Makers of inertial sensors and strapdown navigation units must turn each unit through known angles and at known rates to calibrate it. They need a three-axis servo rate and position table for an indoor laboratory at 15 to 30 °C, running for hours unattended.

Power and signals must reach the article while every axis turns without end. For loading and transport each axis must be held, against a 300 N push at its moving edge or the article set down on the table's rim. The drives must stay off while an axis is held. Drives and computer stand in a separate cabinet, designed elsewhere, with a 540 V link and a 24 V supply.

The maker builds special machines. It mills, turns, grinds, welds and assembles, and buys castings, forgings, mouldings, extrusions, sheet work, rubber, heat treatment, electronics and motion parts.

| Need | Target or limit |
|---|---|
| Article | 40 kg; 450 × 440 mm, 480 mm high, turning freely |
| Fixtures | M6 on a 50 mm grid |
| Travel | endless, all axes |
| Rate, outer / middle / inner | 200 / 300 / 400 deg/s |
| Acceleration, same order | 100 / 150 / 200 deg/s² |
| Slowest steady rate | 0.0005 deg/s |
| Resolution | 0.0001 deg |
| Position / repeatability / wobble | 5 / 3 / 3 arc seconds |
| Lines to the article | 20, of 1 A at 24 V |
| Space, with all motion | 2,300 wide × 1,600 deep × 2,200 mm high |
| Mass | 1,500 kg |
| Handling | forks 150 × 60 mm, at 1,400 mm centres |
| Electrical safety | IEC 60204-1 |
| Volume | 20 a year |
| Factory cost, without cabinet | €140,000 |

The designer's answer:

**1. What a spinning 40 kg load asks**

For the middle and inner axes the hardest case is not acceleration but all three axes at full rate. For a severe test load I use seven steel posts, six of them at 230 mm radius. Table top, carrier and posts have about 1.1 + 0.9 + 1.9 = 3.9 kg m² about the inner axis. Gyroscopic torque on the middle axis is then 3.9 × 6.98 × 3.49 = 95 N m.

With the inner axis level, a 300 mm high article and the table tilt the spindle's bearings by (40 × 0.265 + 37 × 0.092) × 9.81 = 137 N m. With this article in place of the posts, they have about 3.4 kg m² about the inner axis and 4.6 kg m² about the middle one. Tilt is worst with the inner axis along the outer one and the table turning against the outer rate. Full speed then adds (2 × 4.6 + 3.4) × 3.49 × 5.24 = 230 N m, about 370 N m in all. The bearings' life, and whether 750 N of preload keeps them stiff under this, have to be worked out.

**2. A closed gimbal between two pedestals**

The outer axis is horizontal, 1,100 mm up. About 490 kg (estimate) turns on it. Hung from one side, that puts 490 × 9.81 × 0.755 = 3.6 kN m of tilt into one bearing set. Two pedestals share it as 2.4 kN each. An open yoke would give easier access, but it loses the side that ties the two middle bearings together.

The gimbal's window is 1,018 × 808 mm. An article 300 mm high sweeps √(395² + 315²) = 505 mm about the middle axis and clears the 509 mm half width. The window's ends are as cast, so they must be milled or each casting gauged. At 480 mm high it sweeps 655 mm. A window for that would make the machine about 2,370 mm wide, over the limit, so tall articles have limited middle travel: the computer keeps any over 300 mm high within 35° of face up or face down, as a 480 mm one meets the outer lock's lug at 37°. To free them, the table and its bearing station must move 50 mm toward the drum, which cuts the sweep to √(525² + 315²) = 612 mm, and the window must grow 108 mm at each end, for a width of 2,286 mm. That also takes at least (40 + 37) × 0.05 × 9.81 = 38 N m off their unbalance; the inner housing's arms and the balance of all lower or lighter articles have to be worked out anew.

The gimbal sweeps 704 mm and passes 183 mm above the deck.

**3. Motors on the axes, no gears**

A precision reducer with one arc minute of backlash has 60 arc seconds where 5 are allowed. Frameless torque motors sit directly on the shafts.

| Axis | Needed | Given, rated / peak |
|---|---|---|
| Outer | if 490 kg lay at 0.45 m: 99 kg m² × 1.75 = 173 N m; gyroscopic, up to 3.9 × 6.98 × 5.24 = 143 N m more | two motors, 220 / 660 N m |
| Middle | 95 N m gyroscopic; if 220 kg lay at 0.3 m, 52 N m more to accelerate | two motors, 116 / 350 N m |
| Inner | 3.9 × 3.49 = 14 N m to accelerate; gyroscopic, 53 N m rms (estimate) | one motor, 58 / 175 N m |

A motor at each end drives the gimbal evenly and keeps both stations alike.

**4. Five bearing stations from two patterns**

The cost aim decides this: one large and one small station serve all five places. Each has a hollow shaft, a sleeve, two angular-contact bearings back to back, a motor, and an encoder, a slip ring or both. Bearings are 120 × 165 × 22 on the outer axis and 100 × 140 × 20 elsewhere.

One end of each two-ended axis locates it between ground shims. The other floats 1.5 mm each way. A 1.24 m aluminium gimbal grows 1,240 × 21.5e-6 × 15 = 0.40 mm over the laboratory's range.

Stepped labyrinths with 0.5 mm radial gaps replace rubbing lips, whose friction would upset the slowest rate.

The spindle's sleeve is held by both walls of the inner housing: by its flange at the back, and by a 184 mm land shrunk into the front. Warming the housing by 50 K opens that bore 0.20 mm, against 0.04 mm of grip. In service the bore outgrows the iron sleeve by 184 × (21.5 − 11)e-6 = 0.002 mm per kelvin, so the grip is gone about 20 K above fitting temperature. A hard-worked motor may bring that: the grip or the sleeve's material must change.

**5. Iron up to the risers, aluminium above**

- Base, pedestals and risers are sand-cast grey iron, which damps and is cheap by weight.
- Gimbal, inner housing, outer housings, drum and boss covers are sand-cast A356. A solid blank for the gimbal would be 1.25 × 1.20 × 0.35 m, or 1.4 t. Cores give a hollow frame with 16 mm walls and 1° draft. Six hand holes let the core out and the cables in.
- The table is a 23 mm top of 7075 on a ribbed 30 mm carrier of 6061, 650 mm across; the article's diagonal is 629 mm. Eight M8 screws draw both onto the spindle, and six join the rims. Evenly spaced, the eight would take four places of the M6 grid or run into the cable grooves, so they stand 30 or 60° apart. M10 screws in the posts would take the middle place. M6 is enough: with all axes at full rate, a post at the rim tilts and pulls its screw with about 0.9 kN (estimate), and the screw clamps with some 9 kN. Ten places lie 15 mm from a post's screw, which leaves 9 mm of metal between the threads.
- Shafts are 42CrMo4, turned and ground.
- The outer motors' covers are 1.9 mm steel sheet, laser cut, rolled and welded. Twenty sets a year do not pay for press tools.

**6. Balance first, then brakes**

Balanced links need little braking. The drum behind the table has 18 places for weights. One weighs 1.13 kg and acts at 0.22 m, so it adds 0.25 kg m. Fitted in pairs, and with some of the posts left on the table beside a light article, they leave at most 0.25 × 9.81 = 2.5 N m with centred articles up to 300 mm high. A 40 kg article 480 mm high outweighs all eighteen by about 38 N m (estimate), which the motors must hold. With the guard round the table open and the drives off, nothing holds it: it can creep past the computer's 35° and strike the lug, and a creeping link can crush a hand. The left outer and far middle stations, which have no slip ring, must get spring-applied brakes that run free of drag when released; their torque, room and wiring have to be worked out.

An M12 screw locks each axis, standing 7 mm deep in the next link. The outer lock takes 300 × 0.70 / 0.226 = 0.93 kN. That force acts 11.5 mm beyond the block and bends the screw's core, 9.85 mm across, to 114 MPa; even class 8.8 yields only at 640. The article on the table's rim loads the middle lock with 40 × 9.81 × 0.325 / 0.195 = 0.65 kN, only 7.5 mm out. A sensor at each screw head reports it clear, and only then may the cabinet enable the drives. The middle lock works with the table face up, for loading.

**7. Cables through the shafts**

A loop of cable would end endless travel, so every line to a turning frame passes a slip ring inside a hollow shaft. The outer ring has 62 ways, the other two 42. Twenty-four lines of 1.5 A reach two sockets in the table. Earth crosses each ring on three 10 A ways in parallel, so fault current need not pass a bearing.

Inside the gimbal the harness is clipped behind the hand holes. The left station's cables cross under the deck in a duct, whose steel covers lie above the forks. Split rubber bushes close every way into a motor cover. The cabinet's three plugs differ in thread, so none fits another's socket.

**8. Bought parts**

Motors, matched bearing sets, lock nuts, 26-bit optical encoders with two read heads, slip rings, lock sensors, connectors, clips, the signal tower and, once chosen, the brakes.

**Making**

- Castings: stress relieve the iron and age the aluminium before cutting, then mill the seats.
- Sleeves, shafts and spacers: turn, then grind the bearing faces.
- Small sleeves: grind each bore to its measured bearings.
- Table parts and locks: mill from plate or bar.
- Connector plates, sheet covers, shims, torque arms and bushes: laser cut.

**Assembly and service**

1. Set base, pedestals, risers and empty housings. Line the housings up on a mandrel, then dowel the left pedestal.
2. Shrink the spindle's sleeve into the inner housing and build that station.
3. Fit the inner and middle locks, table, posts, drum and weights.
4. Clip the harness into the gimbal. Hold the inner housing in the window and build both middle stations from outside.
5. Sling the gimbal between the housings and build the outer stations.
6. Fit covers, sockets, outer lock and tower. Balance, tune, and map the errors bare and loaded.

Bearings come out past the bonded stator, since the bearing cap is smaller than the stator's bore.

**Check against the brief**

| Target | Verdict |
|---|---|
| 40 kg | met to 300 mm high; at 480 mm about 38 N m of unbalance stays on the motors |
| 450 × 440 × 480 mm, free | missed: free to 300 mm high, with only 4 mm to spare; taller needs limits on the middle axis |
| M6 grid | met: all 101 places within 285 mm of the middle; the middle one lies 4 mm deep, in the table's pilot |
| Endless travel | met with articles up to 300 mm high, if the window is true to size; above that the middle axis is limited |
| Rates | to be tested; the inner motor has only 5 N m in hand |
| Accelerations | met on estimated inertias; with all axes at full rate, the motors of every axis at times need more than their rated torque, but less than their peak |
| 0.0005 deg/s | to be tested |
| 0.0001 deg | met: 360 / 2²⁶ = 0.000005 deg |
| 5 / 3 / 3 arc seconds | missed in one pose, otherwise to be tested; with the inner axis level, 40 kg sags the table an estimated 11 to 14, so 5 holds only with the loaded error map, which the computer scales to the weight and height entered for each article; with the middle axis upright and the inner one along the outer, no axis can turn the sag out, and the computer reports it; the spindle's station must become stiffer, or the buyer be asked whether a reported error will do |
| 20 lines | met: 24 of 1.5 A |
| Space | met: 2,070 × 1,408 × 1,956 mm |
| 1,500 kg | met: about 1,315 kg with the test posts (estimate) |
| Forks | met: pockets 222 × 145 mm, at 1,422 mm centres |
| Holding, drives off | locked: strength met, interlock to be tested with the cabinet; unlocked: missed, for want of brakes |
| IEC 60204-1 | to be tested |
| Hours unattended, 15 to 30 °C | not shown: the motors' heat under their closed covers has to be worked out |
| 20 a year | not shown: patterns and standard machining suit it, with no press tools, but the hours of grinding, scraping and fitting must be added up |
| €140,000 | not costed, which must be done before release; served by two station sizes, cast frames and laser-cut covers |

Trade-offs I accept: each article needs its own balance weights, and small sleeves are matched to their bearings. Not accepted: an unlocked axis can creep when power is off.

The model that follows has neither the brakes nor the room for tall articles yet, and both hold up its release, as do the spindle sleeve's grip, the table's sag and the missing costing.

design.py (build123d, millimetres) builds the pieces and their assembly, and ends with product, the parts list, where each made piece names the folder of its shop programs. Its other words: bodies: what moves as one, the first standing still; joins: how the copies of a body hold; joints: a tree, each at 0 in the pose drawn; stops: copies that meet at the end of a range; cables: drawn only; order: each copy with the way it comes from, and how far; show: about six seconds of the product at work; yearly: how many are made in a year; spec: the ratings, loads, sizes and flows of such a product; drives: what moves each axis; tools: tool points with their payload; tolerances: datums, sizes and fits that matter, by piece. Part 1 of 4:

FILE: design.py
"""Three-axis servo rate and position table, 40 kg payload, direct drive, endless on every axis."""

import math
from functools import cache
from types import SimpleNamespace
from typing import NamedTuple

from build123d import *


# ---- Axes and pose
AXIS_Z = 1100
OUTER_ANGLE, MIDDLE_ANGLE, INNER_ANGLE = 40, 60, 12
PAYLOAD_KG = 40
DRAFT, POCKET_DRAFT, CAST_R = 1, 1.5, 4

# ---- Metric screws and their holes (ISO 4762, ISO 273)
PITCH = {3: 0.5, 4: 0.7, 5: 0.8, 6: 1, 8: 1.25, 10: 1.5, 12: 1.75, 16: 2, 20: 2.5}
TAP_DRILL = {3: 2.5, 4: 3.3, 5: 4.2, 6: 5, 8: 6.8, 10: 8.5, 12: 10.2, 16: 14, 20: 17.5}
CLEARANCE = {3: 3.4, 4: 4.5, 5: 5.5, 6: 6.6, 8: 9, 10: 11, 12: 13.5, 16: 17.5}
COUNTERBORE = {4: 8, 5: 10, 6: 11, 8: 15, 10: 18, 12: 20, 16: 28}
HEAD = {3: 5.5, 4: 7, 5: 8.5, 6: 10, 8: 13, 10: 16, 12: 18, 16: 24}
KEY = {3: 2.5, 4: 3, 5: 4, 6: 5, 8: 6, 10: 8, 12: 10, 16: 14}
COUNTERSINK = 2.24  # times the thread, ISO 10642
FINE_PITCH = 1.5  # sockets
SET_PLAY = 0.6  # on a pilot whose piece is set true at assembly, and dowelled after that
DOWEL_GRIP = 0.02  # the hole that keeps an m6 dowel is reamed this much under
SLOT_RUN, SLOT_PLAY, SLOT_SPARE = 2, 0.04, 1  # a clocking dowel's slot is this much longer, wider and deeper than the dowel needs
EDGE_BREAK = 0.4  # on cut edges that a hand meets

# ---- Base
DECK_Z, SEAT_Z, LIP_Z, SKIRT_Z = 213, 215, 188, 22
DECK_X, DECK_Y = 876, 540
BODY_X, BODY_Y, BODY_DRAFT = 857, 535, 2
CEILING_Z, BASE_WALL = 203, 8
SIDE_POCKET_X, MIDDLE_POCKET_X, POCKET_Z, POCKET_R = (600, 822), 135, 43, 20
STRAP_Y = 415  # the pockets' floors reach in to here
SIDE_PAD_X, MIDDLE_PAD_X, PAD_SLOPE = 585, 145, 12
CROSS_RIB_Y = 180
DECK_HOLE = 85
EYE_X, EYE_Z, EYE_THREAD = 495, 111, 20
SEAT_Y, SEAT_L = 195, 329  # the pedestals' seats begin here
DUCT_Y, DUCT_W, DUCT_H = -110, 40, 15  # cable duct under the deck
DUCT_BEAM, DUCT_REBATE, DUCT_SINK = 96, 84, 3.2  # over the forks it runs between two ribs, and steel covers close it
DUCT_COVER_W, DUCT_COVER_T, DUCT_SCREW_Y, DUCT_SCREW_END = 80, 2.66, 31, 25
MIDDLE_DUCT_L, SIDE_DUCT_L, SIDE_DUCT_X = 264, 232, 720
DECK_SLOT = (110, DUCT_W)
FIXTURE_Y, EARTH_Y = (20, 110), 60  # under the pedestals
GUARD_Y, GUARD_T, GUARD_W, GUARD_TOP, GUARD_H, GUARD_SHOULDER = 510, 19.05, 340, 200, 98, 28
GUARD_SCREW_X, GUARD_SINK, GUARD_WINDOW = 58, 25, 8

# ---- Pedestal and riser, about the middle of their undersides
PEDESTAL_X = 767
PEDESTAL_H, FOOT, FOOT_T = 465, (214, 1040), 22
COLUMN, COLUMN_H, COLUMN_R = (192, 386), 445, 10
COLUMN_WALL, COLUMN_ROOM_H, COLUMN_SLOT = 10, 440, (90, 120)
RIB_X, RIB_T, RIB_TOE_Y, RIB_HEAD_Z = 46, 13, 505, 438
FOOT_BOLT_X, FOOT_BOLT_Y, FOOT_DOWEL_Y = 79, (285, 485), 480
PANEL, PANEL_T, PANEL_Z = (170, 190), 4.76, 145
PANEL_WINDOW, PANEL_SCREW = (136, 146), (76, 85)
PANEL_SOCKETS = {"X1": (0, 50), "X2": (-45, -45), "X3": (45, -45)}
RISER, RISER_H, RISER_Y, RISER_FLANGE_T, RISER_R = (190, 380), 200, 165, 30, 4
RISER_WALL, RISER_ROOF, RISER_SLOT = 10, 20, (80, 100)
RISER_SCREW_X, RISER_SCREW_Y = 76, 179
RISER_DOWEL_X, RISER_DOWEL_Y = 38, 171  # blind, in the middle of the riser's sole
HOUSING_SCREW, HOUSING_DOWEL_Y, SPOT_FACE = (52, 122), 135, 2
RISER_SOCKET, RISER_SOCKET_X, RISER_SOCKET_SEAT = (-110, 153), 91, 48
COUPLING = {"X1": 28, "X2": 36, "X3": 24, "X4": 21}  # each socket has a thread of its own, so that no plug fits another's
SOCKET_RIM, SOCKET_FLANGE_T, SOCKET_BACK, SOCKET_NOSE, PLUG_GAP, PLUG_L = 4, 3, 14, 20, 7, 112

# ---- Outer housing and cover; z runs outboard from the trunnion's face, y up
TRUNNION_X = 620
HOUSING_R, HOUSING_FOOT, HOUSING_CHAMFER = 205, 220, 25
HOUSING_Z = (50, 260)
HOUSING_WALL, HOUSING_FLOOR, HOUSING_ROOM_Z = (13, 18), 28, (66, 245)  # the wall thickens outboard, from where the casting is fed
HOUSING_MOUTH = 212
HOUSING_WAY = (138, -140)
TOP_PAD_Y, TOP_PAD_W, TOP_PAD_L, TOP_PAD_SCREW, TOP_PAD_HOLE = 210, 90, 90, 25, 14
COVER_INSET, COVER_T, COVER_END_Z, COVER_BEND_R, COVER_PLAY, COVER_HOLE = 12, 1.9, 415, 3, 0.4, 5
COVER_SCREW_ANGLE, COVER_SCREW_Y = 45, (-10, -125)

# ---- Gimbal; x along axis 1, y along axis 2
FRAME_X, FRAME_Y, FRAME_MID_Y, FRAME_R, FRAME_Z = 623, 526, 584, 110, 120
WINDOW_X, WINDOW_Y, WINDOW_R = 509, 404, 50
FRAME_EDGE_R = 4
FRAME_WALL, FRAME_RIB, FRAME_RIB_X, FRAME_RIB_Y = 16, 14, 340, 250
BOSS_X, BOSS_Z, BOSS_FLAT, BOSS_Y, BOSS_R = 180, 175, 127, 586, 10
BOSS_END_WALL, TRUNNION_WALL, TRUNNION_SEAT = 24, 26, 196
BOSS_NOSE_HOLE = 186  # round the small labyrinth ring
DRAW_BAR_R = 100  # holes through both bosses, by which the casting is drawn onto the machine's table
FAR_WAY, NEAR_WAY = (-120, -112), (120, -112)  # both on the slip ring's side of their bosses
HAND_X, HAND_Y, HAND_HOLE, HAND_HOLE_R = 340, 280, (130, 90), 20  # hand holes in the sloping faces; two more in the right side
HAND_COVER, HAND_COVER_R, HAND_COVER_T, HAND_SINK, HAND_SEAM, HAND_SCREW = (160, 120), 10, 4.76, 5.3, 1, (72, 52)
CLIP_PAD, CLIP_PAD_H = (56, 30), 4  # on the window's wall, behind a hand hole
BOSS_COVER_Y, BOSS_COVER_WALL, BOSS_COVER_END, BOSS_COVER_LIP, BOSS_COVER_SCREW = 683, 8, 5, 4.5, 70
ARM_Y = 390  # faces of the middle trunnions

# ---- Inner housing, drum and table; z along axis 3 toward the drum
WAIST_X, WAIST_Y, ARM_X, SHOULDER_Y, ARM_END_Y = 229, 105, 146, 262, 358
FRONT_Z, ARM_FRONT_Z, RAMP_Y, BACK_Z, ARM_BACK_R, INNER_EDGE_R = -5, -36, (285, 316), 152, 45, 5
HUB_R, HUB_Y, HUB_WAY, HUB_ROOM_R, HUB_END_WALL = 90, 333, 36, 64, 16  # round ends of the arms
INNER_WALL, INNER_BACK_WALL, INNER_WAY_Y = 12, 20, 153
DRUM_PILOT, DRUM_SCREW_R = 350, 187
DRUM_R, DRUM_TOP_Z, DRUM_BLEND = 208, 296, 11
DRUM_WALL, DRUM_FLOOR, DRUM_BOSS_R, CAP_SCREW_R = 6, 12, 8, 198
CAP_T, CAP_EDGE_R = 12.7, 5
CAP_SKIN, CAP_POCKET_R = 4, 186
BALANCE_D, BALANCE_H, BALANCE_FLOOR, BALANCE_R, BALANCE_PITCH = 40, 132, 17, 154, 18  # the weights of axis 2 stand round the slip ring in the drum
BALANCE_FITTED = (18, 36, 54, 126, 144, 162)  # with their opposites, these balance the seven posts
SPINDLE_Z = -55
CARRIER_R, CARRIER_Z, TABLE_R, TABLE_Z, TABLE_CHAMFER = 320, (-72, -42), 325, -95, 2
CARRIER_WEB, CARRIER_RECESS_R, BAY_R, BAY_CORNER, CARRIER_RIB, BAYS = 14, 100, (112, 285), 12, 12, 6
TABLE_SCREW_R, GRID, GRID_R = 302, 50, 285
TABLE_SOCKET, TABLE_SOCKET_THREAD, GROOVE_W, GROOVE_DEPTH = (25, 285), 16, 20, 13  # clear of an article of 450 x 440
TABLE_PILOT, TABLE_PILOT_DEPTH, TABLE_DATUM_X = 40, 4, 175  # an H7 pilot and two reamed holes locate the article
POST_D, POST_H, POST_R, POST_ANGLES = 75, 228, 230, (180, 210, 240)
POST_EYE, POST_EYE_Z = 8, 185  # cross hole for a lifting bar
RIM_POST_X, RIM_POST_PITCH = 265, 78  # three places on each side of an article of 450 x 440
POST_BORE, POST_FLOOR = 42, 25  # seven posts weigh the rated 40 kg

# ---- Stow locks: an M12 screw in a block, parked 3 inside its nose; run home, it stands 7 deep in the next link.
# The sensor sees the screw's head from 3 before the tip reaches that link until it is home. A nylon-tipped screw keeps it where it is set.
LOCK_THREAD, LOCK_PARK, LOCK_HOLE, SENSOR_D, SENSOR_L, SENSOR_GAP = 12, 3, 15, 12, 30, 10.2
OUTER_LOCK = SimpleNamespace(radius=226, nose=40, length=105, screw=60, travel=18, drag=37, oiler=5, width=32, base=70, base_t=8, top=240)
LUG_X, LUG_HEEL_X, LUG_CHIN, LUG_TOP = (-652, -575), -617, 206, 240
LUG_T, LUG_FOOT, LUG_FOOT_T, LUG_ROOT_R, LUG_SCREW = 32, 84, 10, 10, (-586, 33)
MIDDLE_LOCK = SimpleNamespace(radius=195, nose=400, screw=35, travel=14, drag=8, width=30, base=72, base_t=10, root=7, seat=96, column=(358, 388), sensor=366, screw_x=28)
MIDDLE_LUG = SimpleNamespace(width=84, length=46, height=37, screw=(27, 435), sink=22)  # under the far boss, where it holds the table face up
INNER_LOCK = SimpleNamespace(radius=302, nose=-39, screw=25, travel=13, drag=8, angle=144, reach=(212, 318), width=48, sensor=-14, screw_at=(225, 15), sink=20, way=190)

# ---- Cable ways, each with a split bush that has a hole for each of its cables and no more
WAY_D, BUSH_T, BUSH_SQUEEZE, BUSH_SLIT, BUSH_R = 38, 12, 1, 0.8, 10
HEAVY, LIGHT, THIN = 9, 7, 3  # cables: a large motor or the 24 payload lines; a small motor or a board; a sensor or an earth wire
BUSHES = {"Cable bush": (HEAVY, LIGHT, LIGHT, LIGHT), "Three-cable bush": (HEAVY, LIGHT, LIGHT), "Two-cable bush": (LIGHT, LIGHT),
          "Motor cable bush": (HEAVY,), "Encoder cable bush": (LIGHT, THIN), "Sensor cable bush": (THIN, THIN)}
BUNDLE = {2: 14, 3: 18, 4: 20}  # across so many cables

# ---- Signal tower, bought; heights above its foot
TOWER_FOOT, TOWER_FOOT_T, TOWER_CONE_H, POLE_D, POLE_H = 88, 8, 38, 25, 403
TOWER_D, TOWER_BODY_H, TIER_H, TOWER_CAP_H = 72, 124, 52, 15

# ---- Bearing stations; z runs outboard from the shaft flange's face
LEAD_IN, PILOT_L, SHAFT_WAY = 1, 6, 50
NUT_PITCH, RELIEF_W, RELIEF_DEPTH = 2, 5, 1.5
WINDING_L, WINDING_RIM, AIR_GAP, ROTOR_OVER = 14, 5, 0.8, 2
CAP_SPIGOT, BEARING_CAP_T, SLEEVE_WEB = 4, 9, 20
FLOAT, SHIM_PLAY = 1.5, 0.4  # room at each end of the outer rings; two shims fill it where a station locates its axis
LABYRINTH_GAP = FLOAT + 0.5  # behind a shaft's flange, which stays clear over the whole float
PLATE_T, PLATE_BORE, PLATE_GAP, HUB_WEB, HUB_SPIGOT = 8, 156, 1, 12, 4
SLIDE_FIT, BOND_GAP, PILOT_PLAY, NOSE_PLAY = 0.05, 0.15, 0.1, 0.15  # on diameters
BEARING_GRIP, SHAFT_BAND = 0.01, (-0.007, 0.008)  # shafts k5
BORE_BAND = (-0.006, 0.006)  # IT4; the load turns in a small sleeve, so its bore is ground to its measured outer rings, for 0.013 to 0.017 of play
LAND_D, LAND_Z, LAND_GRIP = 184, 46, 0.04  # the small sleeve's land, by which the inner housing's front wall holds the spindle square
RING_D, RING_BORE, RING_T, RING_SCREW_R, HUB_NECK = 150, 104, 10, 58.5, 130  # absolute optical encoder
READER, READER_GAP, READER_SCREW = (17, 36, 14), 0.8, (87, 12)
STUB_D, STUB_H, STUB_SCREW_X, SLIP_FLANGE_T = 36, 40, 11, 5
TORQUE_ARM = SimpleNamespace(t=1.21, bend=1.5, width=36, web=80, foot=102, screw=(12, 93), tip=-10)
BOARD, BOARD_T, BOARD_Y, BOARD_HOLE = (84, 38), 1.6, -101, (37, 14)
MOTOR_SOCKET_ANGLE, MOTOR_SOCKET_D, MOTOR_SOCKET_H, MOTOR_SOCKET_HOLE = 55, 17, 10, 19
MOTOR_PLUG = SimpleNamespace(nut=22, nut_z=(2, 16), body=18, outlet=16, gland=19, gland_l=12, height=30, reach=40)
WEIGHT_D, WEIGHT_H, STUD_R, EARTH_ANGLE = 36, 18, 114, 130
NEAR_TRIM, SPINDLE_TRIM = (0, 170, 190, 235), (0, 310)  # angles of the trim weights


def station_sizes(**sizes):
    """A station's given sizes, with the levels that follow from them."""
    s = SimpleNamespace(**sizes)
    s.bearing_top = s.bearing_z + 2 * s.bearing_w + s.spacer
    s.cap_z = s.bearing_top + CAP_SPIGOT
    s.stack_top = s.stack_z + s.stack
    s.sleeve_top = s.seat_z + s.rim_t
    s.top = s.sleeve_top + PLATE_T
    s.shaft_top = s.top - HUB_WEB
    s.socket_r = (s.stator + s.gap_d) / 4 - 2
    return s


LARGE = station_sizes(  # axis 1: bearings 71924, motor 280 x 70
    flange=190, flange_t=65, pilot=90, flange_screw=10, flange_r=80, flange_sink=41, dowel=10,
    bore=120, outside=165, seat_play=0.02, bearing_w=22, spacer=22, bearing_z=102, ball=14.3, balls=24, nut=145, nut_t=20,
    tail=110, tail_r=45, slip=66, slip_l=160, collar_z=51, nose_z=90, nose=204, ring=210, ring_r=89,
    cap=202, cap_r=92, cap_screw=6, cap_sink=2, stator=280, gap_d=220, rotor_bore=180, stack=70, stack_z=200,
    sleeve=296, seat_z=275, rim=336, rim_t=16, rim_r=158)
SMALL = station_sizes(  # axes 2 and 3: bearings 71920, motor 210 x 70
    flange=170, flange_t=20, pilot=70, flange_screw=8, flange_r=73, flange_sink=9, dowel=8,
    bore=100, outside=140, seat_play=0.01, bearing_w=20, spacer=30, bearing_z=40, ball=12.7, balls=22, nut=130, nut_t=18,
    tail=90, tail_r=37.5, slip=56, slip_l=120, collar_z=10, nose_z=30, nose=176, ring=182, ring_r=79,
    cap=158, cap_r=75, cap_screw=4, cap_sink=0, stator=210, gap_d=160, rotor_bore=130, stack=70, stack_z=138,
    sleeve=226, seat_z=210, rim=264, rim_t=16, rim_r=122)
RIM_SINK = 9  # counterbores in a sleeve's flange

UP = (Align.CENTER, Align.CENTER, Align.MIN)
DOWN = (Align.CENTER, Align.CENTER, Align.MAX)


# ================================================================ Drawing helpers
def slope(length, angle=DRAFT):
    return length * math.tan(math.radians(angle))


def polar(radius, angle):
    return radius * math.cos(math.radians(angle)), radius * math.sin(math.radians(angle))


def circle_of(radius, count, start=0):
    return [polar(radius, start + k * 360 / count) for k in range(count)]


def four(x, y):
    return [(x, y), (-x, y), (-x, -y), (x, -y)]


def quartered(corners):
    """A doubly symmetric run of corners from those of its first quarter."""
    half = [*corners, *((-c[0], *c[1:]) for c in reversed(corners))]
    return [*half, *((c[0], -c[1], *c[2:]) for c in reversed(half))]


def box_corners(width, length, radius=0, x=0, y=0):
    return [(x + a, y + b, radius) for a, b in four(width / 2, length / 2)]


def outline(corners, inset=0, plane=Plane.XY):
    """A flat shape through anticlockwise corners (x, y, radius), drawn smaller all round by inset."""
    spots, rounds = [Vector(*c[:2]) for c in corners], []
    for k, spot in enumerate(spots):
        a, b = (spot - spots[k - 1]).normalized(), (spots[(k + 1) % len(spots)] - spot).normalized()
        inward = Vector(-a.Y - b.Y, a.X + b.X) / (1 + a.dot(b))
        radius = corners[k][2] if len(corners[k]) > 2 else 0
        rounds.append((spot + inward * inset, radius and max(radius - math.copysign(1, a.cross(b).Z) * inset, min(radius, 3))))
    with BuildSketch(plane) as shape:
        Polygon(*[spot for spot, _ in rounds], align=None)
        for spot, radius in rounds:
            if radius:
                fillet(shape.vertices().sort_by_distance(spot)[0], radius)
    return shape.sketch


def drafted(corners, z0, z1, inset=0, angle=DRAFT, plane=Plane.XY, mode=Mode.ADD):
    """Raises an outline from z0 to z1, narrowing by the draft angle."""
    loft([outline(corners, inset, plane.offset(z0)), outline(corners, inset + slope(abs(z1 - z0), angle), plane.offset(z1))], ruled=True, mode=mode)


def cove(plane, half_length, r=CAST_R):
    """A fillet along the plane's z, between a floor along its x and a drafted wall along its y."""
    extrude(outline([(-1, -1), (r + 1, -1), (r + 1, 0), (0, 0, r), (-slope(r + 1), r + 1), (-1, r + 1)], 0, plane), half_length, both=True)


def section(points):
    """The half section of a turned piece from (radius, z) or (radius, z, chamfer)."""
    with BuildSketch(Plane.XZ) as shape:
        Polygon(*[p[:2] for p in points], align=None)
        for p in points:
            if len(p) > 2:
                chamfer(shape.vertices().sort_by_distance(p[:2])[0], p[2])
    return shape.sketch


def ring(bore, outside, z0, z1, edge=0.5):
    return [(bore / 2, z0, edge), (outside / 2, z0, edge), (outside / 2, z1, edge), (bore / 2, z1, edge)]


class Holes(NamedTuple):
    """Like holes that enter a piece against one direction."""
    kind: str  # plain, flat, reamed, tight, tapped, counterbored or countersunk
    size: float
    depth: float
    out: tuple
    mouths: list
    sink: float = 0
    broken: bool = False  # the mouth's edge

    @property
    def across(self):
        return COUNTERBORE[self.size] if self.kind == "counterbored" else self.size

    def places(self, down=0):
        return [Plane(Vector(mouth) - Vector(self.out) * down, z_dir=self.out).location for mouth in self.mouths]


def at_z(z, points):
    return [(x, y, z) for x, y in points]


PX, NX, PY, NY, PZ, NZ = (1, 0, 0), (-1, 0, 0), (0, 1, 0), (0, -1, 0), (0, 0, 1), (0, 0, -1)


def facing(at, direction):
    return Plane(at, z_dir=direction).location


def moved(holes, frame):
    """The same holes in the piece that carries the frame."""
    way = tuple(round(v, 9) for v in (Location((0, 0, 0), tuple(frame.orientation)) * Pos(holes.out)).position)
    return holes._replace(out=way, mouths=[tuple((frame * Pos(m)).position) for m in holes.mouths])


def drill(table):
    """Cuts a table of holes; threads are plain, over a tap drill three pitches deeper."""
    for h in table.values():
        steps = [(h.size - DOWEL_GRIP * (h.kind == "tight"), h.depth)]
        if h.kind == "tapped":
            steps.append((TAP_DRILL[h.size], h.depth + 3 * PITCH[h.size]))
        if h.kind == "counterbored":
            steps = [(CLEARANCE[h.size], h.depth), (COUNTERBORE[h.size], h.sink)]
        if h.kind == "countersunk":
            steps = [(CLEARANCE[h.size], h.depth)]
        with Locations(*h.places(-1)):
            for d, depth in steps:
                Cylinder(d / 2, depth + 1, align=DOWN, mode=Mode.SUBTRACT)
            if h.kind == "countersunk":
                r = COUNTERSINK * h.size / 2 + 1
                Cone(1, r, r - 1, align=DOWN, mode=Mode.SUBTRACT)
            if h.broken:
                Cone(h.across / 2, h.across / 2 + EDGE_BREAK + 1, EDGE_BREAK + 1, align=DOWN, mode=Mode.SUBTRACT)


class DowelSlot(NamedTuple):
    """A pilot or a first dowel centres a piece. The dowel that clocks it stands in a slot that points there, so both go in whatever their distance."""
    size: float
    out: tuple
    mouths: list  # the centring hole's or pilot's, and the slot's
    through: float = 0  # a flange's thickness, if the slot passes it

    @property
    def depth(self):
        return self.through or self.size + SLOT_SPARE

    def shape(self):
        hole, slot = map(Vector, self.mouths)
        with BuildSketch(Plane(slot, x_dir=slot - hole, z_dir=self.out)) as shape:
            SlotCenterToCenter(SLOT_RUN, self.size + SLOT_PLAY)
        return shape.sketch


def cut_slot(slot):
    extrude(slot.shape(), -slot.depth, dir=slot.out, mode=Mode.SUBTRACT)


def bore(d, depth, mouth, out):
    """Cuts a seat with its lead-in."""
    with Locations(Plane(mouth, z_dir=out).location):
        Cylinder(d / 2, depth, align=DOWN, mode=Mode.SUBTRACT)
        Cone(d / 2, d / 2 + LEAD_IN, LEAD_IN, align=DOWN, mode=Mode.SUBTRACT)


# ================================================================ Where the stations sit in their links
HALF_TURN = Rot(0, 0, 180)
OUTER_SEAT = Plane((TRUNNION_X, 0, 0), x_dir=PY, z_dir=PX).location
MIDDLE_SEAT = Plane((0, ARM_Y, 0), x_dir=NX, z_dir=PY).location
INNER_SEAT = Pos(0, 0, SPINDLE_Z)
SIDES = (Location(), HALF_TURN)
PLAYS = {1: 0, -1: SET_PLAY}  # the right and the far end of an axis are its datum; the other end is set in line with it


def flange_points(s):
    return circle_of(s.flange_r, 8, 22.5)


def rim_points(s):
    return circle_of(s.rim_r, 8, 22.5)


def shaft_seat_holes(s):
    """What a link has for a trunnion's flange."""
    return {"screws": Holes("tapped", s.flange_screw, 2 * s.flange_screw + 4, PZ, at_z(0, flange_points(s))),
            "dowel": Holes("tight", s.dowel, s.dowel + 4, PZ, [(s.flange_r, 0, 0)])}


def sleeve_seat_holes(s):
    """What a link has for a sleeve's flange."""
    return {"screws": Holes("tapped", 8, 16, PZ, at_z(s.seat_z, rim_points(s))),
            "dowel": Holes("tight", 6, 10, PZ, [(s.rim_r, 0, s.seat_z)])}


def seated(name, table, frame):
    return {f"{name} {key}": moved(holes, frame) for key, holes in table.items()}


# ================================================================ Base
FOOT_BOLTS = [p for y in FOOT_BOLT_Y for p in four(FOOT_BOLT_X, y)]
FOOT_DOWELS = [(0, -FOOT_DOWEL_Y), (0, FOOT_DOWEL_Y)]
FORK_POCKETS = [SIDE_POCKET_X, (-MIDDLE_POCKET_X, MIDDLE_POCKET_X), (-SIDE_POCKET_X[1], -SIDE_POCKET_X[0])]
DUCT_WALLS_X = [side * x for side in (1, -1) for x in (MIDDLE_POCKET_X + BASE_WALL, SIDE_POCKET_X[0] - BASE_WALL)]
DUCT_COVERS = [(0, MIDDLE_DUCT_L), (SIDE_DUCT_X, SIDE_DUCT_L), (-SIDE_DUCT_X, SIDE_DUCT_L)]  # middle and length
DUCT_SEAT_Z = LIP_Z + DUCT_SINK


def duct_screws(length):
    return four(length / 2 - DUCT_SCREW_END, DUCT_SCREW_Y)


def both_feet(points):
    return [(side * PEDESTAL_X + x, y) for side in (1, -1) for x, y in points]


def seat_corners():
    return [box_corners(FOOT[0], SEAT_L, 10, x, y) for x, y in four(PEDESTAL_X, SEAT_Y + SEAT_L / 2)]


BASE_HOLES = {
    "pedestal screws": Holes("tapped", 16, 26, PZ, at_z(SEAT_Z, both_feet(FOOT_BOLTS))),
    "right dowels": Holes("tight", 12, 18, PZ, [(PEDESTAL_X + x, y, SEAT_Z) for x, y in FOOT_DOWELS]),
    "left dowels": Holes("tight", 12, 18, PZ, [(x - PEDESTAL_X, y, SEAT_Z) for x, y in FOOT_DOWELS]),
    "duct screws": Holes("tapped", 4, 11, NZ, [(middle + x, DUCT_Y + y, DUCT_SEAT_Z) for middle, length in DUCT_COVERS for x, y in duct_screws(length)]),
    "guard screws": Holes("tapped", 8, 28, PZ, at_z(DECK_Z, [(-GUARD_SCREW_X, GUARD_Y), (GUARD_SCREW_X, GUARD_Y)])),
    "fixture screws": Holes("tapped", 8, 15, PZ, at_z(DECK_Z, both_feet([(0, y) for y in FIXTURE_Y]))),  # hold the casting while it is milled
    "earth screw": Holes("tapped", 4, 12, PZ, [(PEDESTAL_X, EARTH_Y, DECK_Z)]),
    **{f"{name} lifting eyes": Holes("tapped", EYE_THREAD, 42, (0, side, 0), [(x, side * (BODY_Y - slope(LIP_Z - EYE_Z, BODY_DRAFT)), EYE_Z) for x in (-EYE_X, EYE_X)], broken=True)
       for name, side in (("front", -1), ("rear", 1))},
}


def duct_rib(side):
    """The section of one rib beside the duct: a ramp that turns a fork's tip away, and a rebate for the cover."""
    rise = CEILING_Z + 1 - LIP_Z
    corners = [(DUCT_W / 2 - slope(rise, 3), CEILING_Z + 1), (DUCT_W / 2, DUCT_SEAT_Z), (DUCT_REBATE / 2 - slope(DUCT_SINK, 10), DUCT_SEAT_Z),
               (DUCT_REBATE / 2, LIP_Z), (DUCT_BEAM / 2, LIP_Z), (DUCT_BEAM / 2 + rise, CEILING_Z + 1)]
    return [(DUCT_Y + side * y, z) for y, z in corners][::side]


@cache
def base_body():
    """The ribbed box, open below, before its fork pockets."""
    inside_x, inside_y = (v - slope(LIP_Z - SKIRT_Z, BODY_DRAFT) - BASE_WALL for v in (BODY_X, BODY_Y))
    spread = slope(SKIRT_Z, POCKET_DRAFT)
    with BuildPart() as base:
        loft([outline(box_corners(2 * BODY_X, 2 * BODY_Y, 10), 0, Plane.XY.offset(LIP_Z)), outline(box_corners(2 * DECK_X, 2 * DECK_Y, 10), 0, Plane.XY.offset(DECK_Z))], ruled=True)
        drafted(box_corners(2 * BODY_X, 2 * BODY_Y, 10), LIP_Z, 0, angle=BODY_DRAFT)
        for corners in seat_corners():
            extrude(outline(corners, 0, Plane.XY.offset(DECK_Z)), SEAT_Z - DECK_Z)
        # Six pads stand on the floor; the site's levelling wedges under them are left out
        for a, b, plane in ((MIDDLE_PAD_X, SIDE_PAD_X, Plane.XZ), (-SIDE_PAD_X, -MIDDLE_PAD_X, Plane.XZ), (-STRAP_Y, STRAP_Y, Plane.YZ)):
            extrude(outline([(a, 0), (b, 0), (b - PAD_SLOPE, SKIRT_Z), (a + PAD_SLOPE, SKIRT_Z)], 0, plane), DECK_X, both=True, mode=Mode.SUBTRACT)
        # Cells under the deck
        cells = [(-MIDDLE_POCKET_X - 4, MIDDLE_POCKET_X + 4, -STRAP_Y, STRAP_Y, CEILING_Z)]
        a, b, c = MIDDLE_POCKET_X + 4 + BASE_WALL, SIDE_POCKET_X[0] - 4 - BASE_WALL, SIDE_POCKET_X[0] - 4
        rib = CROSS_RIB_Y + BASE_WALL
        for side in (1, -1):
            cells += [(side * a, side * b, y0, y1, CEILING_Z) for y0, y1 in ((-inside_y, -rib), (-CROSS_RIB_Y, CROSS_RIB_Y), (rib, inside_y))]
            cells.append((side * c, side * inside_x, -STRAP_Y, STRAP_Y, LIP_Z))
            cells.append((side * c, side * inside_x, -SEAT_Y, SEAT_Y, CEILING_Z))
        for x0, x1, y0, y1, top in cells:
            with BuildPart(mode=Mode.SUBTRACT) as cell:
                drafted(box_corners(abs(x1 - x0), y1 - y0, 20, (x0 + x1) / 2, (y0 + y1) / 2), 0, top, -spread, POCKET_DRAFT)
                if top == CEILING_Z:
                    fillet(cell.faces().sort_by(Axis.Z)[-1].edges(), CAST_R)
        for middle, length in DUCT_COVERS:
            for side in (1, -1):
                extrude(outline(duct_rib(side), 0, Plane.YZ.offset(middle)), length / 2 + BASE_WALL, both=True)
        # Bosses behind the lifting eyes and under the outer foot bolts
        for x, y in four(EYE_X, inside_y - 8):
            drafted(box_corners(50, 28, 8, x, y), CEILING_Z + 1, EYE_Z - 25, -2, POCKET_DRAFT)
        for x, y in four(PEDESTAL_X + FOOT_BOLT_X - 6, FOOT_BOLT_Y[0]):
            drafted(box_corners(28, 40, 10, x, y), LIP_Z + 1, LIP_Z - 16, 0, POCKET_DRAFT)
        with Locations((0, 0, CEILING_Z)):
            Cone(DECK_HOLE / 2 + 0.5, DECK_HOLE / 2, DECK_Z - CEILING_Z, align=UP, mode=Mode.SUBTRACT)
        for side in (1, -1):
            drafted(box_corners(*DECK_SLOT, 20, side * PEDESTAL_X - side * 15, DUCT_Y), CEILING_Z, DECK_Z, 0, 3, mode=Mode.SUBTRACT)
    return base.part


def pocket_corners(x0, x1):
    return [(x0, POCKET_Z, POCKET_R), (x1, POCKET_Z, POCKET_R), (x1, LIP_Z, 5), (x0, LIP_Z, 5)]


def base_cored():
    """The mouths of the fork pockets, and the duct's windows."""
    with BuildPart() as cored:
        for x0, x1 in FORK_POCKETS:
            for side in (1, -1):
                extrude(outline(pocket_corners(x0, x1), 0, Plane.XZ.offset(side * (STRAP_Y - 25))), side * (DECK_Y + 30 - STRAP_Y))
        for x in DUCT_WALLS_X:
            extrude(outline(box_corners(DUCT_W, DUCT_H, 5, DUCT_Y, CEILING_Z - DUCT_H / 2), 0, Plane.YZ.offset(x)), 20, both=True)
    return cored.part


def make_base():
    with BuildPart() as base:
        add(base_body())
        add(base_cored(), mode=Mode.SUBTRACT)
        chamfer(base.faces().group_by(Axis.Z)[-1].edges(), EDGE_BREAK)
        drill(BASE_HOLES)
    return base.part


def duct_cover_holes(length):
    return {"screws": Holes("countersunk", 4, DUCT_COVER_T, NZ, at_z(-DUCT_COVER_T, duct_screws(length)))}


def duct_cover(length):
    with BuildPart() as cover:
        extrude(outline(box_corners(length, DUCT_COVER_W, 3)), -DUCT_COVER_T)
        drill(duct_cover_holes(length))
    return cover.part


def make_middle_duct_cover():
    return duct_cover(MIDDLE_DUCT_L)


def make_side_duct_cover():
    return duct_cover(SIDE_DUCT_L)


GUARD_CORNERS = [(-GUARD_W / 2, 0), (GUARD_W / 2, 0), (GUARD_W / 2, GUARD_SHOULDER, 5), (GUARD_TOP / 2, GUARD_H, 5), (-GUARD_TOP / 2, GUARD_H, 5), (-GUARD_W / 2, GUARD_SHOULDER, 5)]
GUARD_HOLES = {
    "screws": Holes("counterbored", 8, GUARD_H, PY, [(x, GUARD_H, 0) for x in (-GUARD_SCREW_X, GUARD_SCREW_X)], GUARD_SINK, broken=True),
    "windows": Holes("plain", GUARD_WINDOW, GUARD_T, PZ, [(x, GUARD_H - GUARD_SINK + GUARD_WINDOW / 2 + 1, GUARD_T / 2) for x in (-GUARD_SCREW_X, GUARD_SCREW_X)]),
}


def make_deck_guard():
    with BuildPart() as guard:
        extrude(outline(GUARD_CORNERS), GUARD_T / 2, both=True)
        drill(GUARD_HOLES)
        faces = guard.faces().sort_by(Axis.Z)
        chamfer(faces[0].edges() + faces[-1].edges(), EDGE_BREAK)
    return guard.part


# ================================================================ Pedestal and riser
RISER_SCREWS = [(x, y) for y in (-RISER_SCREW_Y, RISER_SCREW_Y) for x in (-RISER_SCREW_X, 0, RISER_SCREW_X)]
RISER_DOWELS = [(-RISER_DOWEL_X, RISER_DOWEL_Y), (RISER_DOWEL_X, -RISER_DOWEL_Y)]
HOUSING_DOWELS = [(0, -HOUSING_DOWEL_Y), (0, HOUSING_DOWEL_Y)]
COLUMN_SPREAD = slope(COLUMN_H - FOOT_T) - 2
PANEL_SEAT = Plane((COLUMN[0] / 2 + COLUMN_SPREAD - slope(PANEL_Z - FOOT_T), 0, PANEL_Z), x_dir=PY, z_dir=(1, 0, slope(1)))
PEDESTAL_DOWEL_SLOT = DowelSlot(12, NZ, at_z(0, FOOT_DOWELS))  # above it the hole stays round, as a jig for the base
PEDESTAL_HOLES = {
    "foot screws": Holes("plain", CLEARANCE[16], FOOT_T, PZ, at_z(FOOT_T, FOOT_BOLTS)),
    "foot dowels": Holes("reamed", 12, FOOT_T, NZ, at_z(0, FOOT_DOWELS)),
    "riser screws": Holes("tapped", 10, 19, PZ, at_z(PEDESTAL_H, RISER_SCREWS)),
    "riser dowels": Holes("tight", 10, 14, PZ, at_z(PEDESTAL_H, RISER_DOWELS)),
    "plate screws": moved(Holes("tapped", 5, 14, PZ, at_z(0, four(*PANEL_SCREW))), PANEL_SEAT.location),
}


def pedestal_rib(x, side):
    """A gusset whose sloping edge keeps one thickness; its flanks are drafted toward the root."""
    with BuildPart() as rib:
        levels = []
        for z, toe in ((FOOT_T - 1, RIB_TOE_Y), (RIB_HEAD_Z, COLUMN[1] / 2 + 6)):
            root = COLUMN[1] / 2 - 2
            flare = slope(RIB_HEAD_Z - FOOT_T) * (toe - root) / (RIB_TOE_Y - COLUMN[1] / 2 - 8)
            corners = [(x + RIB_T / 2 + flare, root, 0), (x + RIB_T / 2, toe, 4), (x - RIB_T / 2, toe, 4), (x - RIB_T / 2 - flare, root, 0)]
            levels.append(outline([(side * a, side * b, r) for a, b, r in corners], 0, Plane.XY.offset(z)))
        loft(levels, ruled=True)
    return rib.part


@cache
def pedestal_body():
    with BuildPart() as body:
        drafted(box_corners(*FOOT, 12), 0, FOOT_T, angle=2)
        drafted(box_corners(*COLUMN, COLUMN_R), FOOT_T, COLUMN_H, -COLUMN_SPREAD)
        drafted(box_corners(*RISER, RISER_R), COLUMN_H, PEDESTAL_H, 2)
        for x in (-RIB_X, RIB_X):
            for side in (1, -1):
                add(pedestal_rib(x, side))
        tall = body.edges().filter_by(lambda e: e.bounding_box().size.Z > RIB_HEAD_Z / 2)
        fillet(tall.filter_by(lambda e: abs(e.center().X) < RIB_X + 2 * RIB_T and abs(e.center().Y) < COLUMN[1] / 2 + COLUMN_SPREAD), CAST_R)
        land = body.faces().filter_by(Plane.XY).filter_by(lambda f: abs(f.center().Z - FOOT_T) < 0.01)[0]
        fillet(land.inner_wires()[0].edges(), CAST_R - 1)
    return body.part


def pedestal_room():
    """Hollow from the deck to the riser, for the cables."""
    with BuildPart() as room:
        drafted(box_corners(*COLUMN, COLUMN_R + 10), -10, COLUMN_ROOM_H, COLUMN_WALL + 2 - slope(COLUMN_H + 10))
        fillet(room.faces().sort_by(Axis.Z)[-1].edges(), 2 * CAST_R)
        drafted(box_corners(*COLUMN_SLOT, 20), COLUMN_ROOM_H, PEDESTAL_H + 10)
        extrude(outline(box_corners(*PANEL_WINDOW, 12), 0, PANEL_SEAT), 2 * COLUMN_WALL, both=True)
    return room.part


def make_pedestal():
    with BuildPart() as pedestal:
        add(pedestal_body())
        add(pedestal_room(), mode=Mode.SUBTRACT)
        drill(PEDESTAL_HOLES)
        cut_slot(PEDESTAL_DOWEL_SLOT)
    return pedestal.part


def socket_screws(name, a=0, b=0):
    half = (COUPLING[name] + 1) / 2
    return [(a + x, b + y) for x, y in four(half, half)]


def socket_hole(name):
    return COUPLING[name] - 1


BLANK_PLATE_HOLES = {"screws": Holes("plain", CLEARANCE[5], PANEL_T, PZ, at_z(PANEL_T, four(*PANEL_SCREW)))}
CONNECTOR_PLATE_CUTS = {**BLANK_PLATE_HOLES, **{name: Holes("plain", socket_hole(name), PANEL_T, PZ, [(*at, PANEL_T)]) for name, at in PANEL_SOCKETS.items()}}
CONNECTOR_PLATE_HOLES = {**CONNECTOR_PLATE_CUTS,
                         "socket screws": Holes("tapped", 3, PANEL_T + 2 * PITCH[3], PZ, at_z(PANEL_T, [p for name, at in PANEL_SOCKETS.items() for p in socket_screws(name, *at)]))}


def panel(holes):
    with BuildPart() as plate:
        extrude(outline(box_corners(*PANEL, 10)), PANEL_T)
        drill(holes)
    return plate.part


def make_connector_plate():
    return panel(CONNECTOR_PLATE_HOLES)


def make_blank_plate():
    return panel(BLANK_PLATE_HOLES)


RISER_CEILING = RISER_H - RISER_ROOF
RISER_SOCKET_AT = (RISER_SOCKET_X, *RISER_SOCKET)
RISER_DOWEL_SLOT = DowelSlot(10, NZ, at_z(0, RISER_DOWELS))
RISER_HOLES = {
    "flange screws": Holes("counterbored", 10, RISER_FLANGE_T, PZ, at_z(RISER_FLANGE_T, RISER_SCREWS), SPOT_FACE),
    "flange dowels": Holes("reamed", 10, 14, NZ, at_z(0, RISER_DOWELS)),
    "housing screws": Holes("tapped", 12, RISER_ROOF + 2 * PITCH[12], PZ, at_z(RISER_H, four(*HOUSING_SCREW))),
    "housing dowels": Holes("tight", 10, 14, PZ, at_z(RISER_H, HOUSING_DOWELS)),
    "socket seat": Holes("flat", RISER_SOCKET_SEAT, 2, PX, [(RISER_SOCKET_X + 2, *RISER_SOCKET)]),
    "socket": Holes("plain", socket_hole("X4"), RISER_WALL + 1, PX, [RISER_SOCKET_AT]),
    "socket screws": Holes("tapped", 3, RISER_WALL, PX, [(RISER_SOCKET_X, y, z) for y, z in socket_screws("X4", *RISER_SOCKET)]),
}


def riser_body():
    with BuildPart() as body:
        drafted(box_corners(*RISER, RISER_R), 0, RISER_FLANGE_T)
        drafted(box_corners(RISER[0], 2 * RISER_Y, RISER_R), 0, RISER_H)
        root = RISER_Y - slope(RISER_FLANGE_T)
        for side in (1, -1):
            cove(Plane((0, side * root, RISER_FLANGE_T), x_dir=(0, side, 0), z_dir=(side, 0, 0)), RISER[0] / 2 - RISER_R - 1)
    return body.part


def riser_room():
    with BuildPart() as room:
        drafted(box_corners(RISER[0], 2 * RISER_Y, RISER_R + 16), -10, RISER_CEILING, RISER_WALL - slope(10))
        fillet(room.faces().sort_by(Axis.Z)[-1].edges(), CAST_R + 2)
        drafted(box_corners(*RISER_SLOT, 20), RISER_CEILING, RISER_H + 10)
    return room.part


def make_riser():
    with BuildPart() as riser:
        add(riser_body())
        add(riser_room(), mode=Mode.SUBTRACT)
        drill(RISER_HOLES)
        cut_slot(RISER_DOWEL_SLOT)
    return riser.part


# ================================================================ Outer housing and its cover
COLUMN_Z = PEDESTAL_X - TRUNNION_X
TOP_PAD_Z = HOUSING_Z[0] + TOP_PAD_L / 2
SPIGOT_INSET = COVER_INSET + COVER_T + COVER_PLAY
COVER_SCREW_Z = (HOUSING_Z[1] + LARGE.seat_z) / 2


def housing_knee(inset):
    return HOUSING_FOOT - HOUSING_CHAMFER - inset * (math.sqrt(2) - 1)


def housing_outline(inset=0, z=0, corner=0, foot=None, knee=None):
    """Round above and square below; its two chamfers run from knee down to foot."""
    r, foot = HOUSING_R - inset, foot or HOUSING_FOOT - inset
    knee = knee or housing_knee(inset)
    with BuildSketch(Plane.XY.offset(z)) as shape:
        with BuildLine():
            Polyline((-r, 0), (-r, -knee), (foot - knee - r, -foot), (r + knee - foot, -foot), (r, -knee), (r, 0))
            ThreePointArc((r, 0), (0, r), (-r, 0))
        make_face()
        if corner:
            fillet(shape.vertices().filter_by(lambda v: v.Y < -1), corner)
    return shape.sketch


def cover_screw_spots(inset):
    """Each cover screw's direction, and its place on an outline."""
    r = HOUSING_R - inset
    spots = [((*polar(1, a), 0), (*polar(r, a), COVER_SCREW_Z)) for a in (COVER_SCREW_ANGLE, 180 - COVER_SCREW_ANGLE)]
    return spots + [((side, 0, 0), (side * r, y, COVER_SCREW_Z)) for side in (1, -1) for y in COVER_SCREW_Y]


def on_top_pad(y):
    return [(a, y, TOP_PAD_Z + b) for a, b in four(TOP_PAD_SCREW, TOP_PAD_SCREW)]


HOUSING_DOWEL_SLOT = DowelSlot(10, NY, [(y, -HOUSING_FOOT, COLUMN_Z + x) for x, y in HOUSING_DOWELS])
HOUSING_HOLES = {
    **seated("sleeve", sleeve_seat_holes(LARGE), Location()),
    "riser screws": Holes("plain", CLEARANCE[12], HOUSING_FLOOR, NY, [(y, -HOUSING_FOOT, COLUMN_Z + x) for x, y in four(*HOUSING_SCREW)]),
    "riser dowel": Holes("reamed", 10, 14, NY, HOUSING_DOWEL_SLOT.mouths[:1]),
    "pad screws": Holes("tapped", 6, 25, PY, on_top_pad(TOP_PAD_Y)),
    "pad cable way": Holes("plain", TOP_PAD_HOLE, 24, PY, [(0, TOP_PAD_Y, TOP_PAD_Z)]),
    "cable ways": Holes("flat", WAY_D, LARGE.seat_z - HOUSING_ROOM_Z[1] + 1, PZ, at_z(LARGE.seat_z, [(side * HOUSING_WAY[0], HOUSING_WAY[1]) for side in (1, -1)])),
    **{f"cover screw {k + 1}": Holes("tapped", 4, 9, out, [spot]) for k, (out, spot) in enumerate(cover_screw_spots(SPIGOT_INSET))},
}
FLOOR_SLOT = Plane((0, -HOUSING_FOOT, COLUMN_Z), x_dir=PZ, z_dir=PY)


def housing_taper(z):
    return slope(z - sum(HOUSING_Z) / 2)


def housing_body(stock=0, edge=0):
    """The outside with the pad on its crown; with stock, the foot and the pad are drafted too. edge breaks the cut faces."""
    z0, z1, pad_end = HOUSING_Z[0] - stock, LARGE.seat_z + stock if stock else HOUSING_Z[1], HOUSING_Z[0] + TOP_PAD_L
    spare = lambda z, end: stock and 1.8 + slope(end - z)
    with BuildPart() as body:
        loft([housing_outline(housing_taper(z), z, foot=HOUSING_FOOT + spare(z, z1)) for z in (z0, z1)], ruled=True)
        if edge:
            chamfer(body.faces().filter_by(Axis.Z).edges(), edge)
        with BuildPart() as pad:
            pads = [(TOP_PAD_W / 2 + slope(pad_end - z), TOP_PAD_Y + spare(z, pad_end), z) for z in (z0, pad_end)]
            loft([outline([(x, HOUSING_R - 20), (x, y), (-x, y), (-x, HOUSING_R - 20)], 0, Plane.XY.offset(z)) for x, y, z in pads], ruled=True)
            if edge:
                chamfer(pad.faces().sort_by(Axis.Y)[-1].edges(), edge)
    return body.part


def housing_room():
    floor = HOUSING_FOOT - HOUSING_FLOOR
    with BuildPart() as room:
        loft([housing_outline(wall + housing_taper(z), z, 12, floor, floor - 18) for wall, z in zip(HOUSING_WALL, HOUSING_ROOM_Z)], ruled=True)
        fillet(room.faces().filter_by(Axis.Z).edges(), 8)
    return room.part


def floor_slot():
    return outline(box_corners(*RISER_SLOT, 20), 0, FLOOR_SLOT)


def make_outer_housing():
    with BuildPart() as housing:
        add(housing_body(edge=EDGE_BREAK))
        extrude(housing_outline(SPIGOT_INSET, HOUSING_Z[1], COVER_BEND_R), LARGE.seat_z - HOUSING_Z[1])
        add(housing_room(), mode=Mode.SUBTRACT)
        extrude(floor_slot(), HOUSING_FLOOR + 4, mode=Mode.SUBTRACT)
        bore(LARGE.sleeve + PILOT_PLAY, LARGE.seat_z - HOUSING_ROOM_Z[1], (0, 0, LARGE.seat_z), PZ)
        bore(HOUSING_MOUTH, HOUSING_ROOM_Z[0] - HOUSING_Z[0], (0, 0, HOUSING_Z[0]), NZ)
        drill(HOUSING_HOLES)
        cut_slot(HOUSING_DOWEL_SLOT)
    return housing.part


COVER_HOLES = {f"screw {k + 1}": Holes("plain", COVER_HOLE, COVER_T + 1, out, [spot]) for k, (out, spot) in enumerate(cover_screw_spots(COVER_INSET))}
COVER_L = COVER_END_Z - COVER_T - HOUSING_Z[1]


def make_cover_shell():
    with BuildPart() as shell:
        extrude(housing_outline(COVER_INSET, HOUSING_Z[1], COVER_BEND_R + COVER_T), COVER_L)
        extrude(housing_outline(COVER_INSET + COVER_T, HOUSING_Z[1], COVER_BEND_R), COVER_L, mode=Mode.SUBTRACT)
        drill(COVER_HOLES)
    return shell.part


def cover_end_outline():
    return housing_outline(COVER_INSET + 0.5, 0, COVER_BEND_R + COVER_T)  # leaves a corner for the weld


def make_cover_end():
    with BuildPart() as end:
        extrude(cover_end_outline(), COVER_T)
    return end.part

# ================================================================ Gimbal
FRAME_CORNERS = quartered([(FRAME_X, FRAME_Y, FRAME_R), (BOSS_X - 2, FRAME_MID_Y, 0)])
WINDOW_CORNERS = box_corners(2 * WINDOW_X, 2 * WINDOW_Y, WINDOW_R)
BOSS_CORNERS = quartered([(BOSS_X, FRAME_Z + 2, BOSS_R), (BOSS_FLAT, BOSS_Z, BOSS_R)])
BOSS_END_Y = ARM_Y + SMALL.seat_z
BOSS_SPIGOT_INSET = BOSS_COVER_LIP + PILOT_PLAY
BOSS_SCREW_Z = (BOSS_Y + BOSS_END_Y) / 2 - ARM_Y


def boss_plane(side):
    return Plane(side * MIDDLE_SEAT).offset(-ARM_Y)


def boss_screw_holes(kind, depth, x):
    return {f"cover screws {name}": Holes(kind, 4, depth, (side, 0, 0), [(side * x, y, BOSS_SCREW_Z) for y in (-BOSS_COVER_SCREW, BOSS_COVER_SCREW)])
            for name, side in (("right", 1), ("left", -1))}


def boss_holes(way):
    return {**sleeve_seat_holes(SMALL),
            "cable way": Holes("flat", WAY_D, BOSS_END_WALL + 1, PZ, [(*way, SMALL.seat_z)]),
            "draw bars": Holes("plain", CLEARANCE[5], FRAME_WALL + 6, NZ, at_z(WINDOW_Y - ARM_Y, circle_of(DRAW_BAR_R, 8, 22.5))),
            **boss_screw_holes("tapped", 10, BOSS_X - BOSS_SPIGOT_INSET)}


def hand_seat(a, b):
    """The floor of a cover's recess, in the sloping face of the quarter a, b."""
    fall = (FRAME_MID_Y - FRAME_Y) / (FRAME_X - BOSS_X + 2)
    return Plane((a * HAND_X, b * (FRAME_Y + fall * (FRAME_X - HAND_X)), 0), x_dir=(b, -a * fall, 0), z_dir=(a * fall, b, 0)).offset(-HAND_SINK)


def clip_seats(side):
    """The pads on which the harness of the far (1) or the near (-1) boss is clipped."""
    wall = FRAME_WALL + CLIP_PAD_H
    return [Plane((WINDOW_X + wall, side * HAND_Y, 0), x_dir=PZ, z_dir=PX), Plane((HAND_X, side * (WINDOW_Y + wall), 0), x_dir=PZ, z_dir=(0, side, 0))]


HAND_SEATS = [*(hand_seat(a, b) for a, b in four(1, 1)), *(Plane((FRAME_X - HAND_SINK, side * HAND_Y, 0), x_dir=PY, z_dir=PX) for side in (1, -1))]
# P-clips: the bundle, from its axis to the screw, the liner's straight run, and how far it goes round
FAR_CLIP = SimpleNamespace(d=BUNDLE[2], screw=14, run=6.5, arc=292)
NEAR_CLIP = SimpleNamespace(d=BUNDLE[4], screw=17.5, run=8, arc=299)  # legs long enough for the screw's head to pass the loop
CLIPS = [(clip, seat) for clip, side in ((FAR_CLIP, 1), (NEAR_CLIP, -1)) for seat in clip_seats(side)]
MIDDLE_LUG_SCREWS = [(side * MIDDLE_LUG.screw[0], MIDDLE_LUG.screw[1]) for side in (1, -1)]
GIMBAL_HOLES = {
    **seated("right trunnion", shaft_seat_holes(LARGE), OUTER_SEAT), **seated("left trunnion", shaft_seat_holes(LARGE), HALF_TURN * OUTER_SEAT),
    **seated("far boss", boss_holes(FAR_WAY), MIDDLE_SEAT), **seated("near boss", boss_holes(NEAR_WAY), HALF_TURN * MIDDLE_SEAT),
    "lug screws": Holes("tapped", 8, FRAME_WALL + 4, PZ, [(LUG_SCREW[0], side * LUG_SCREW[1], FRAME_Z) for side in (1, -1)]),
    "middle lug screws": Holes("tapped", 8, FRAME_WALL + 4, NZ, at_z(-BOSS_Z, MIDDLE_LUG_SCREWS)),
    **{f"hand cover {k + 1}": moved(Holes("tapped", 4, FRAME_WALL - 2, PZ, at_z(0, four(*HAND_SCREW))), seat.location) for k, seat in enumerate(HAND_SEATS)},
    **{f"clip {k + 1}": moved(Holes("tapped", 5, 12, PZ, [(clip.screw, 0, 0)]), seat.location) for k, (clip, seat) in enumerate(CLIPS)},
}


@cache
def gimbal_body():
    """The closed frame with its two bosses, drafted from its middle plane."""
    with BuildPart() as body:
        for z in (FRAME_Z, -FRAME_Z):
            drafted(FRAME_CORNERS, 0, z)
        fillet(body.faces().filter_by(Axis.Z).edges().filter_by(lambda e: abs(e.center().X) > 1), FRAME_EDGE_R)
        for side in SIDES:
            extrude(outline(BOSS_CORNERS, 0, boss_plane(side).offset(BOSS_Y)), WINDOW_Y - 5 - BOSS_Y)
        for z in (BOSS_Z + 1, -BOSS_Z - 1):
            drafted(WINDOW_CORNERS, 0, z, angle=-DRAFT, mode=Mode.SUBTRACT)
    return body.part


@cache
def gimbal_room():
    """One hollow all round, with ribs, and pads for trunnions and clips; it is blasted clean through the hand holes and sealed with paint."""
    high = FRAME_Z - FRAME_WALL
    with BuildPart() as room:
        for z in (high, -high):
            drafted(FRAME_CORNERS, 0, z, FRAME_WALL)
        for z in (BOSS_Z, -BOSS_Z):
            drafted(WINDOW_CORNERS, 0, z, -FRAME_WALL, -DRAFT, mode=Mode.SUBTRACT)
        fillet(room.faces().filter_by(Axis.Z).edges(), 2 * CAST_R)
        with Locations(*[(0, side * BOSS_Y, 0) for side in (1, -1)]):
            Box(2 * BOSS_X - 2 * FRAME_WALL, 2 * (BOSS_Y - BOSS_END_Y + BOSS_END_WALL), 2 * BOSS_Z, mode=Mode.SUBTRACT)
        for side in SIDES:
            with BuildPart() as chamber:
                corners = [(x, y, r + FRAME_WALL) for x, y, r in BOSS_CORNERS]
                extrude(outline(corners, FRAME_WALL, boss_plane(side).offset(BOSS_END_Y - BOSS_END_WALL)), WINDOW_Y + FRAME_WALL + 4 - BOSS_END_Y + BOSS_END_WALL)
                fillet(chamber.faces().filter_by(Axis.Y).edges(), 2 * CAST_R)
        for side in SIDES:
            drafted(box_corners(TRUNNION_SEAT + 10, 2 * FRAME_Z + 10, 10), -TRUNNION_WALL, 0, 0, -45, Plane(side * OUTER_SEAT), Mode.SUBTRACT)
        for _, seat in CLIPS:
            drafted(box_corners(*CLIP_PAD, 6), 0, -CLIP_PAD_H - 1, 0, -45, seat, Mode.SUBTRACT)
        for z in (high, -high):  # ribs across the top and bottom walls
            with Locations(*[(x, y, z) for x, y in four(FRAME_RIB_X, FRAME_Y - 30)]):
                Box(FRAME_WALL - 2, 2 * FRAME_R, 2 * FRAME_RIB, mode=Mode.SUBTRACT)
            with Locations(*[(x, y, z) for x, y in four(FRAME_X - 55, FRAME_RIB_Y)]):
                Box(2 * FRAME_R, FRAME_WALL - 2, 2 * FRAME_RIB, mode=Mode.SUBTRACT)
        for side in SIDES:
            with Locations(boss_plane(side).offset(WINDOW_Y - 10).location):
                Cylinder(BOSS_NOSE_HOLE / 2, FRAME_WALL + 20, align=UP)
    return room.part


def hand_hole(seat):
    """A cored opening, with the recess in which its cover lies flush."""
    with BuildPart() as hole:
        extrude(outline(box_corners(*HAND_COVER, HAND_COVER_R), -HAND_SEAM, seat), HAND_SINK + 2)
        extrude(outline(box_corners(*HAND_HOLE, HAND_HOLE_R), 0, seat), -FRAME_WALL)
    return hole.part


def make_gimbal():
    with BuildPart() as gimbal:
        add(gimbal_body())
        for side in SIDES:
            extrude(outline(BOSS_CORNERS, BOSS_SPIGOT_INSET, boss_plane(side).offset(BOSS_Y)), BOSS_END_Y - BOSS_Y)
        add(gimbal_room(), mode=Mode.SUBTRACT)
        add([hand_hole(seat) for seat in HAND_SEATS], mode=Mode.SUBTRACT)
        for side, play in PLAYS.items():
            bore(SMALL.sleeve + PILOT_PLAY + play, BOSS_END_WALL + 1, (0, side * BOSS_END_Y, 0), (0, side, 0))
            with Locations(Plane((side * TRUNNION_X, 0, 0), z_dir=(side, 0, 0)).location):
                Cylinder(TRUNNION_SEAT / 2, 10, align=UP, mode=Mode.SUBTRACT)
            bore(LARGE.pilot + play, TRUNNION_WALL + 1, (side * TRUNNION_X, 0, 0), (side, 0, 0))
        drill(GIMBAL_HOLES)
    return gimbal.part


HAND_COVER_HOLES = {"screws": Holes("countersunk", 4, HAND_COVER_T, PZ, at_z(HAND_COVER_T, four(*HAND_SCREW)))}


def make_hand_hole_cover():
    with BuildPart() as cover:
        extrude(outline(box_corners(*HAND_COVER, HAND_COVER_R)), HAND_COVER_T)
        drill(HAND_COVER_HOLES)
    return cover.part


BOSS_COVER_Z = (BOSS_Y - ARM_Y, BOSS_COVER_Y - ARM_Y)
BOSS_COVER_REBATE = BOSS_END_Y - BOSS_Y + 1
BOSS_COVER_SCREW_X = BOSS_X - slope(BOSS_SCREW_Z - BOSS_COVER_Z[0]) - 0.1
BOSS_COVER_HOLES = boss_screw_holes("countersunk", BOSS_COVER_LIP + 1, BOSS_COVER_SCREW_X)


def boss_cover_body(stock=0):
    with BuildPart() as body:
        drafted(BOSS_CORNERS, BOSS_COVER_Z[0] - stock, BOSS_COVER_Z[1], -slope(stock))
        fillet(body.faces().sort_by(Axis.Z)[-1].edges(), FRAME_EDGE_R + 1)
    return body.part


def boss_cover_room(past=1):
    with BuildPart() as room:
        drafted([(x, y, r + 2) for x, y, r in BOSS_CORNERS], BOSS_COVER_Z[0] - past, BOSS_COVER_Z[1] - BOSS_COVER_END, BOSS_COVER_WALL - slope(past, DRAFT / 2), DRAFT / 2)
        fillet(room.faces().sort_by(Axis.Z)[-1].edges(), 3)
    return room.part


def boss_cover_rebate():
    return [(x, y, r + 2) for x, y, r in BOSS_CORNERS]
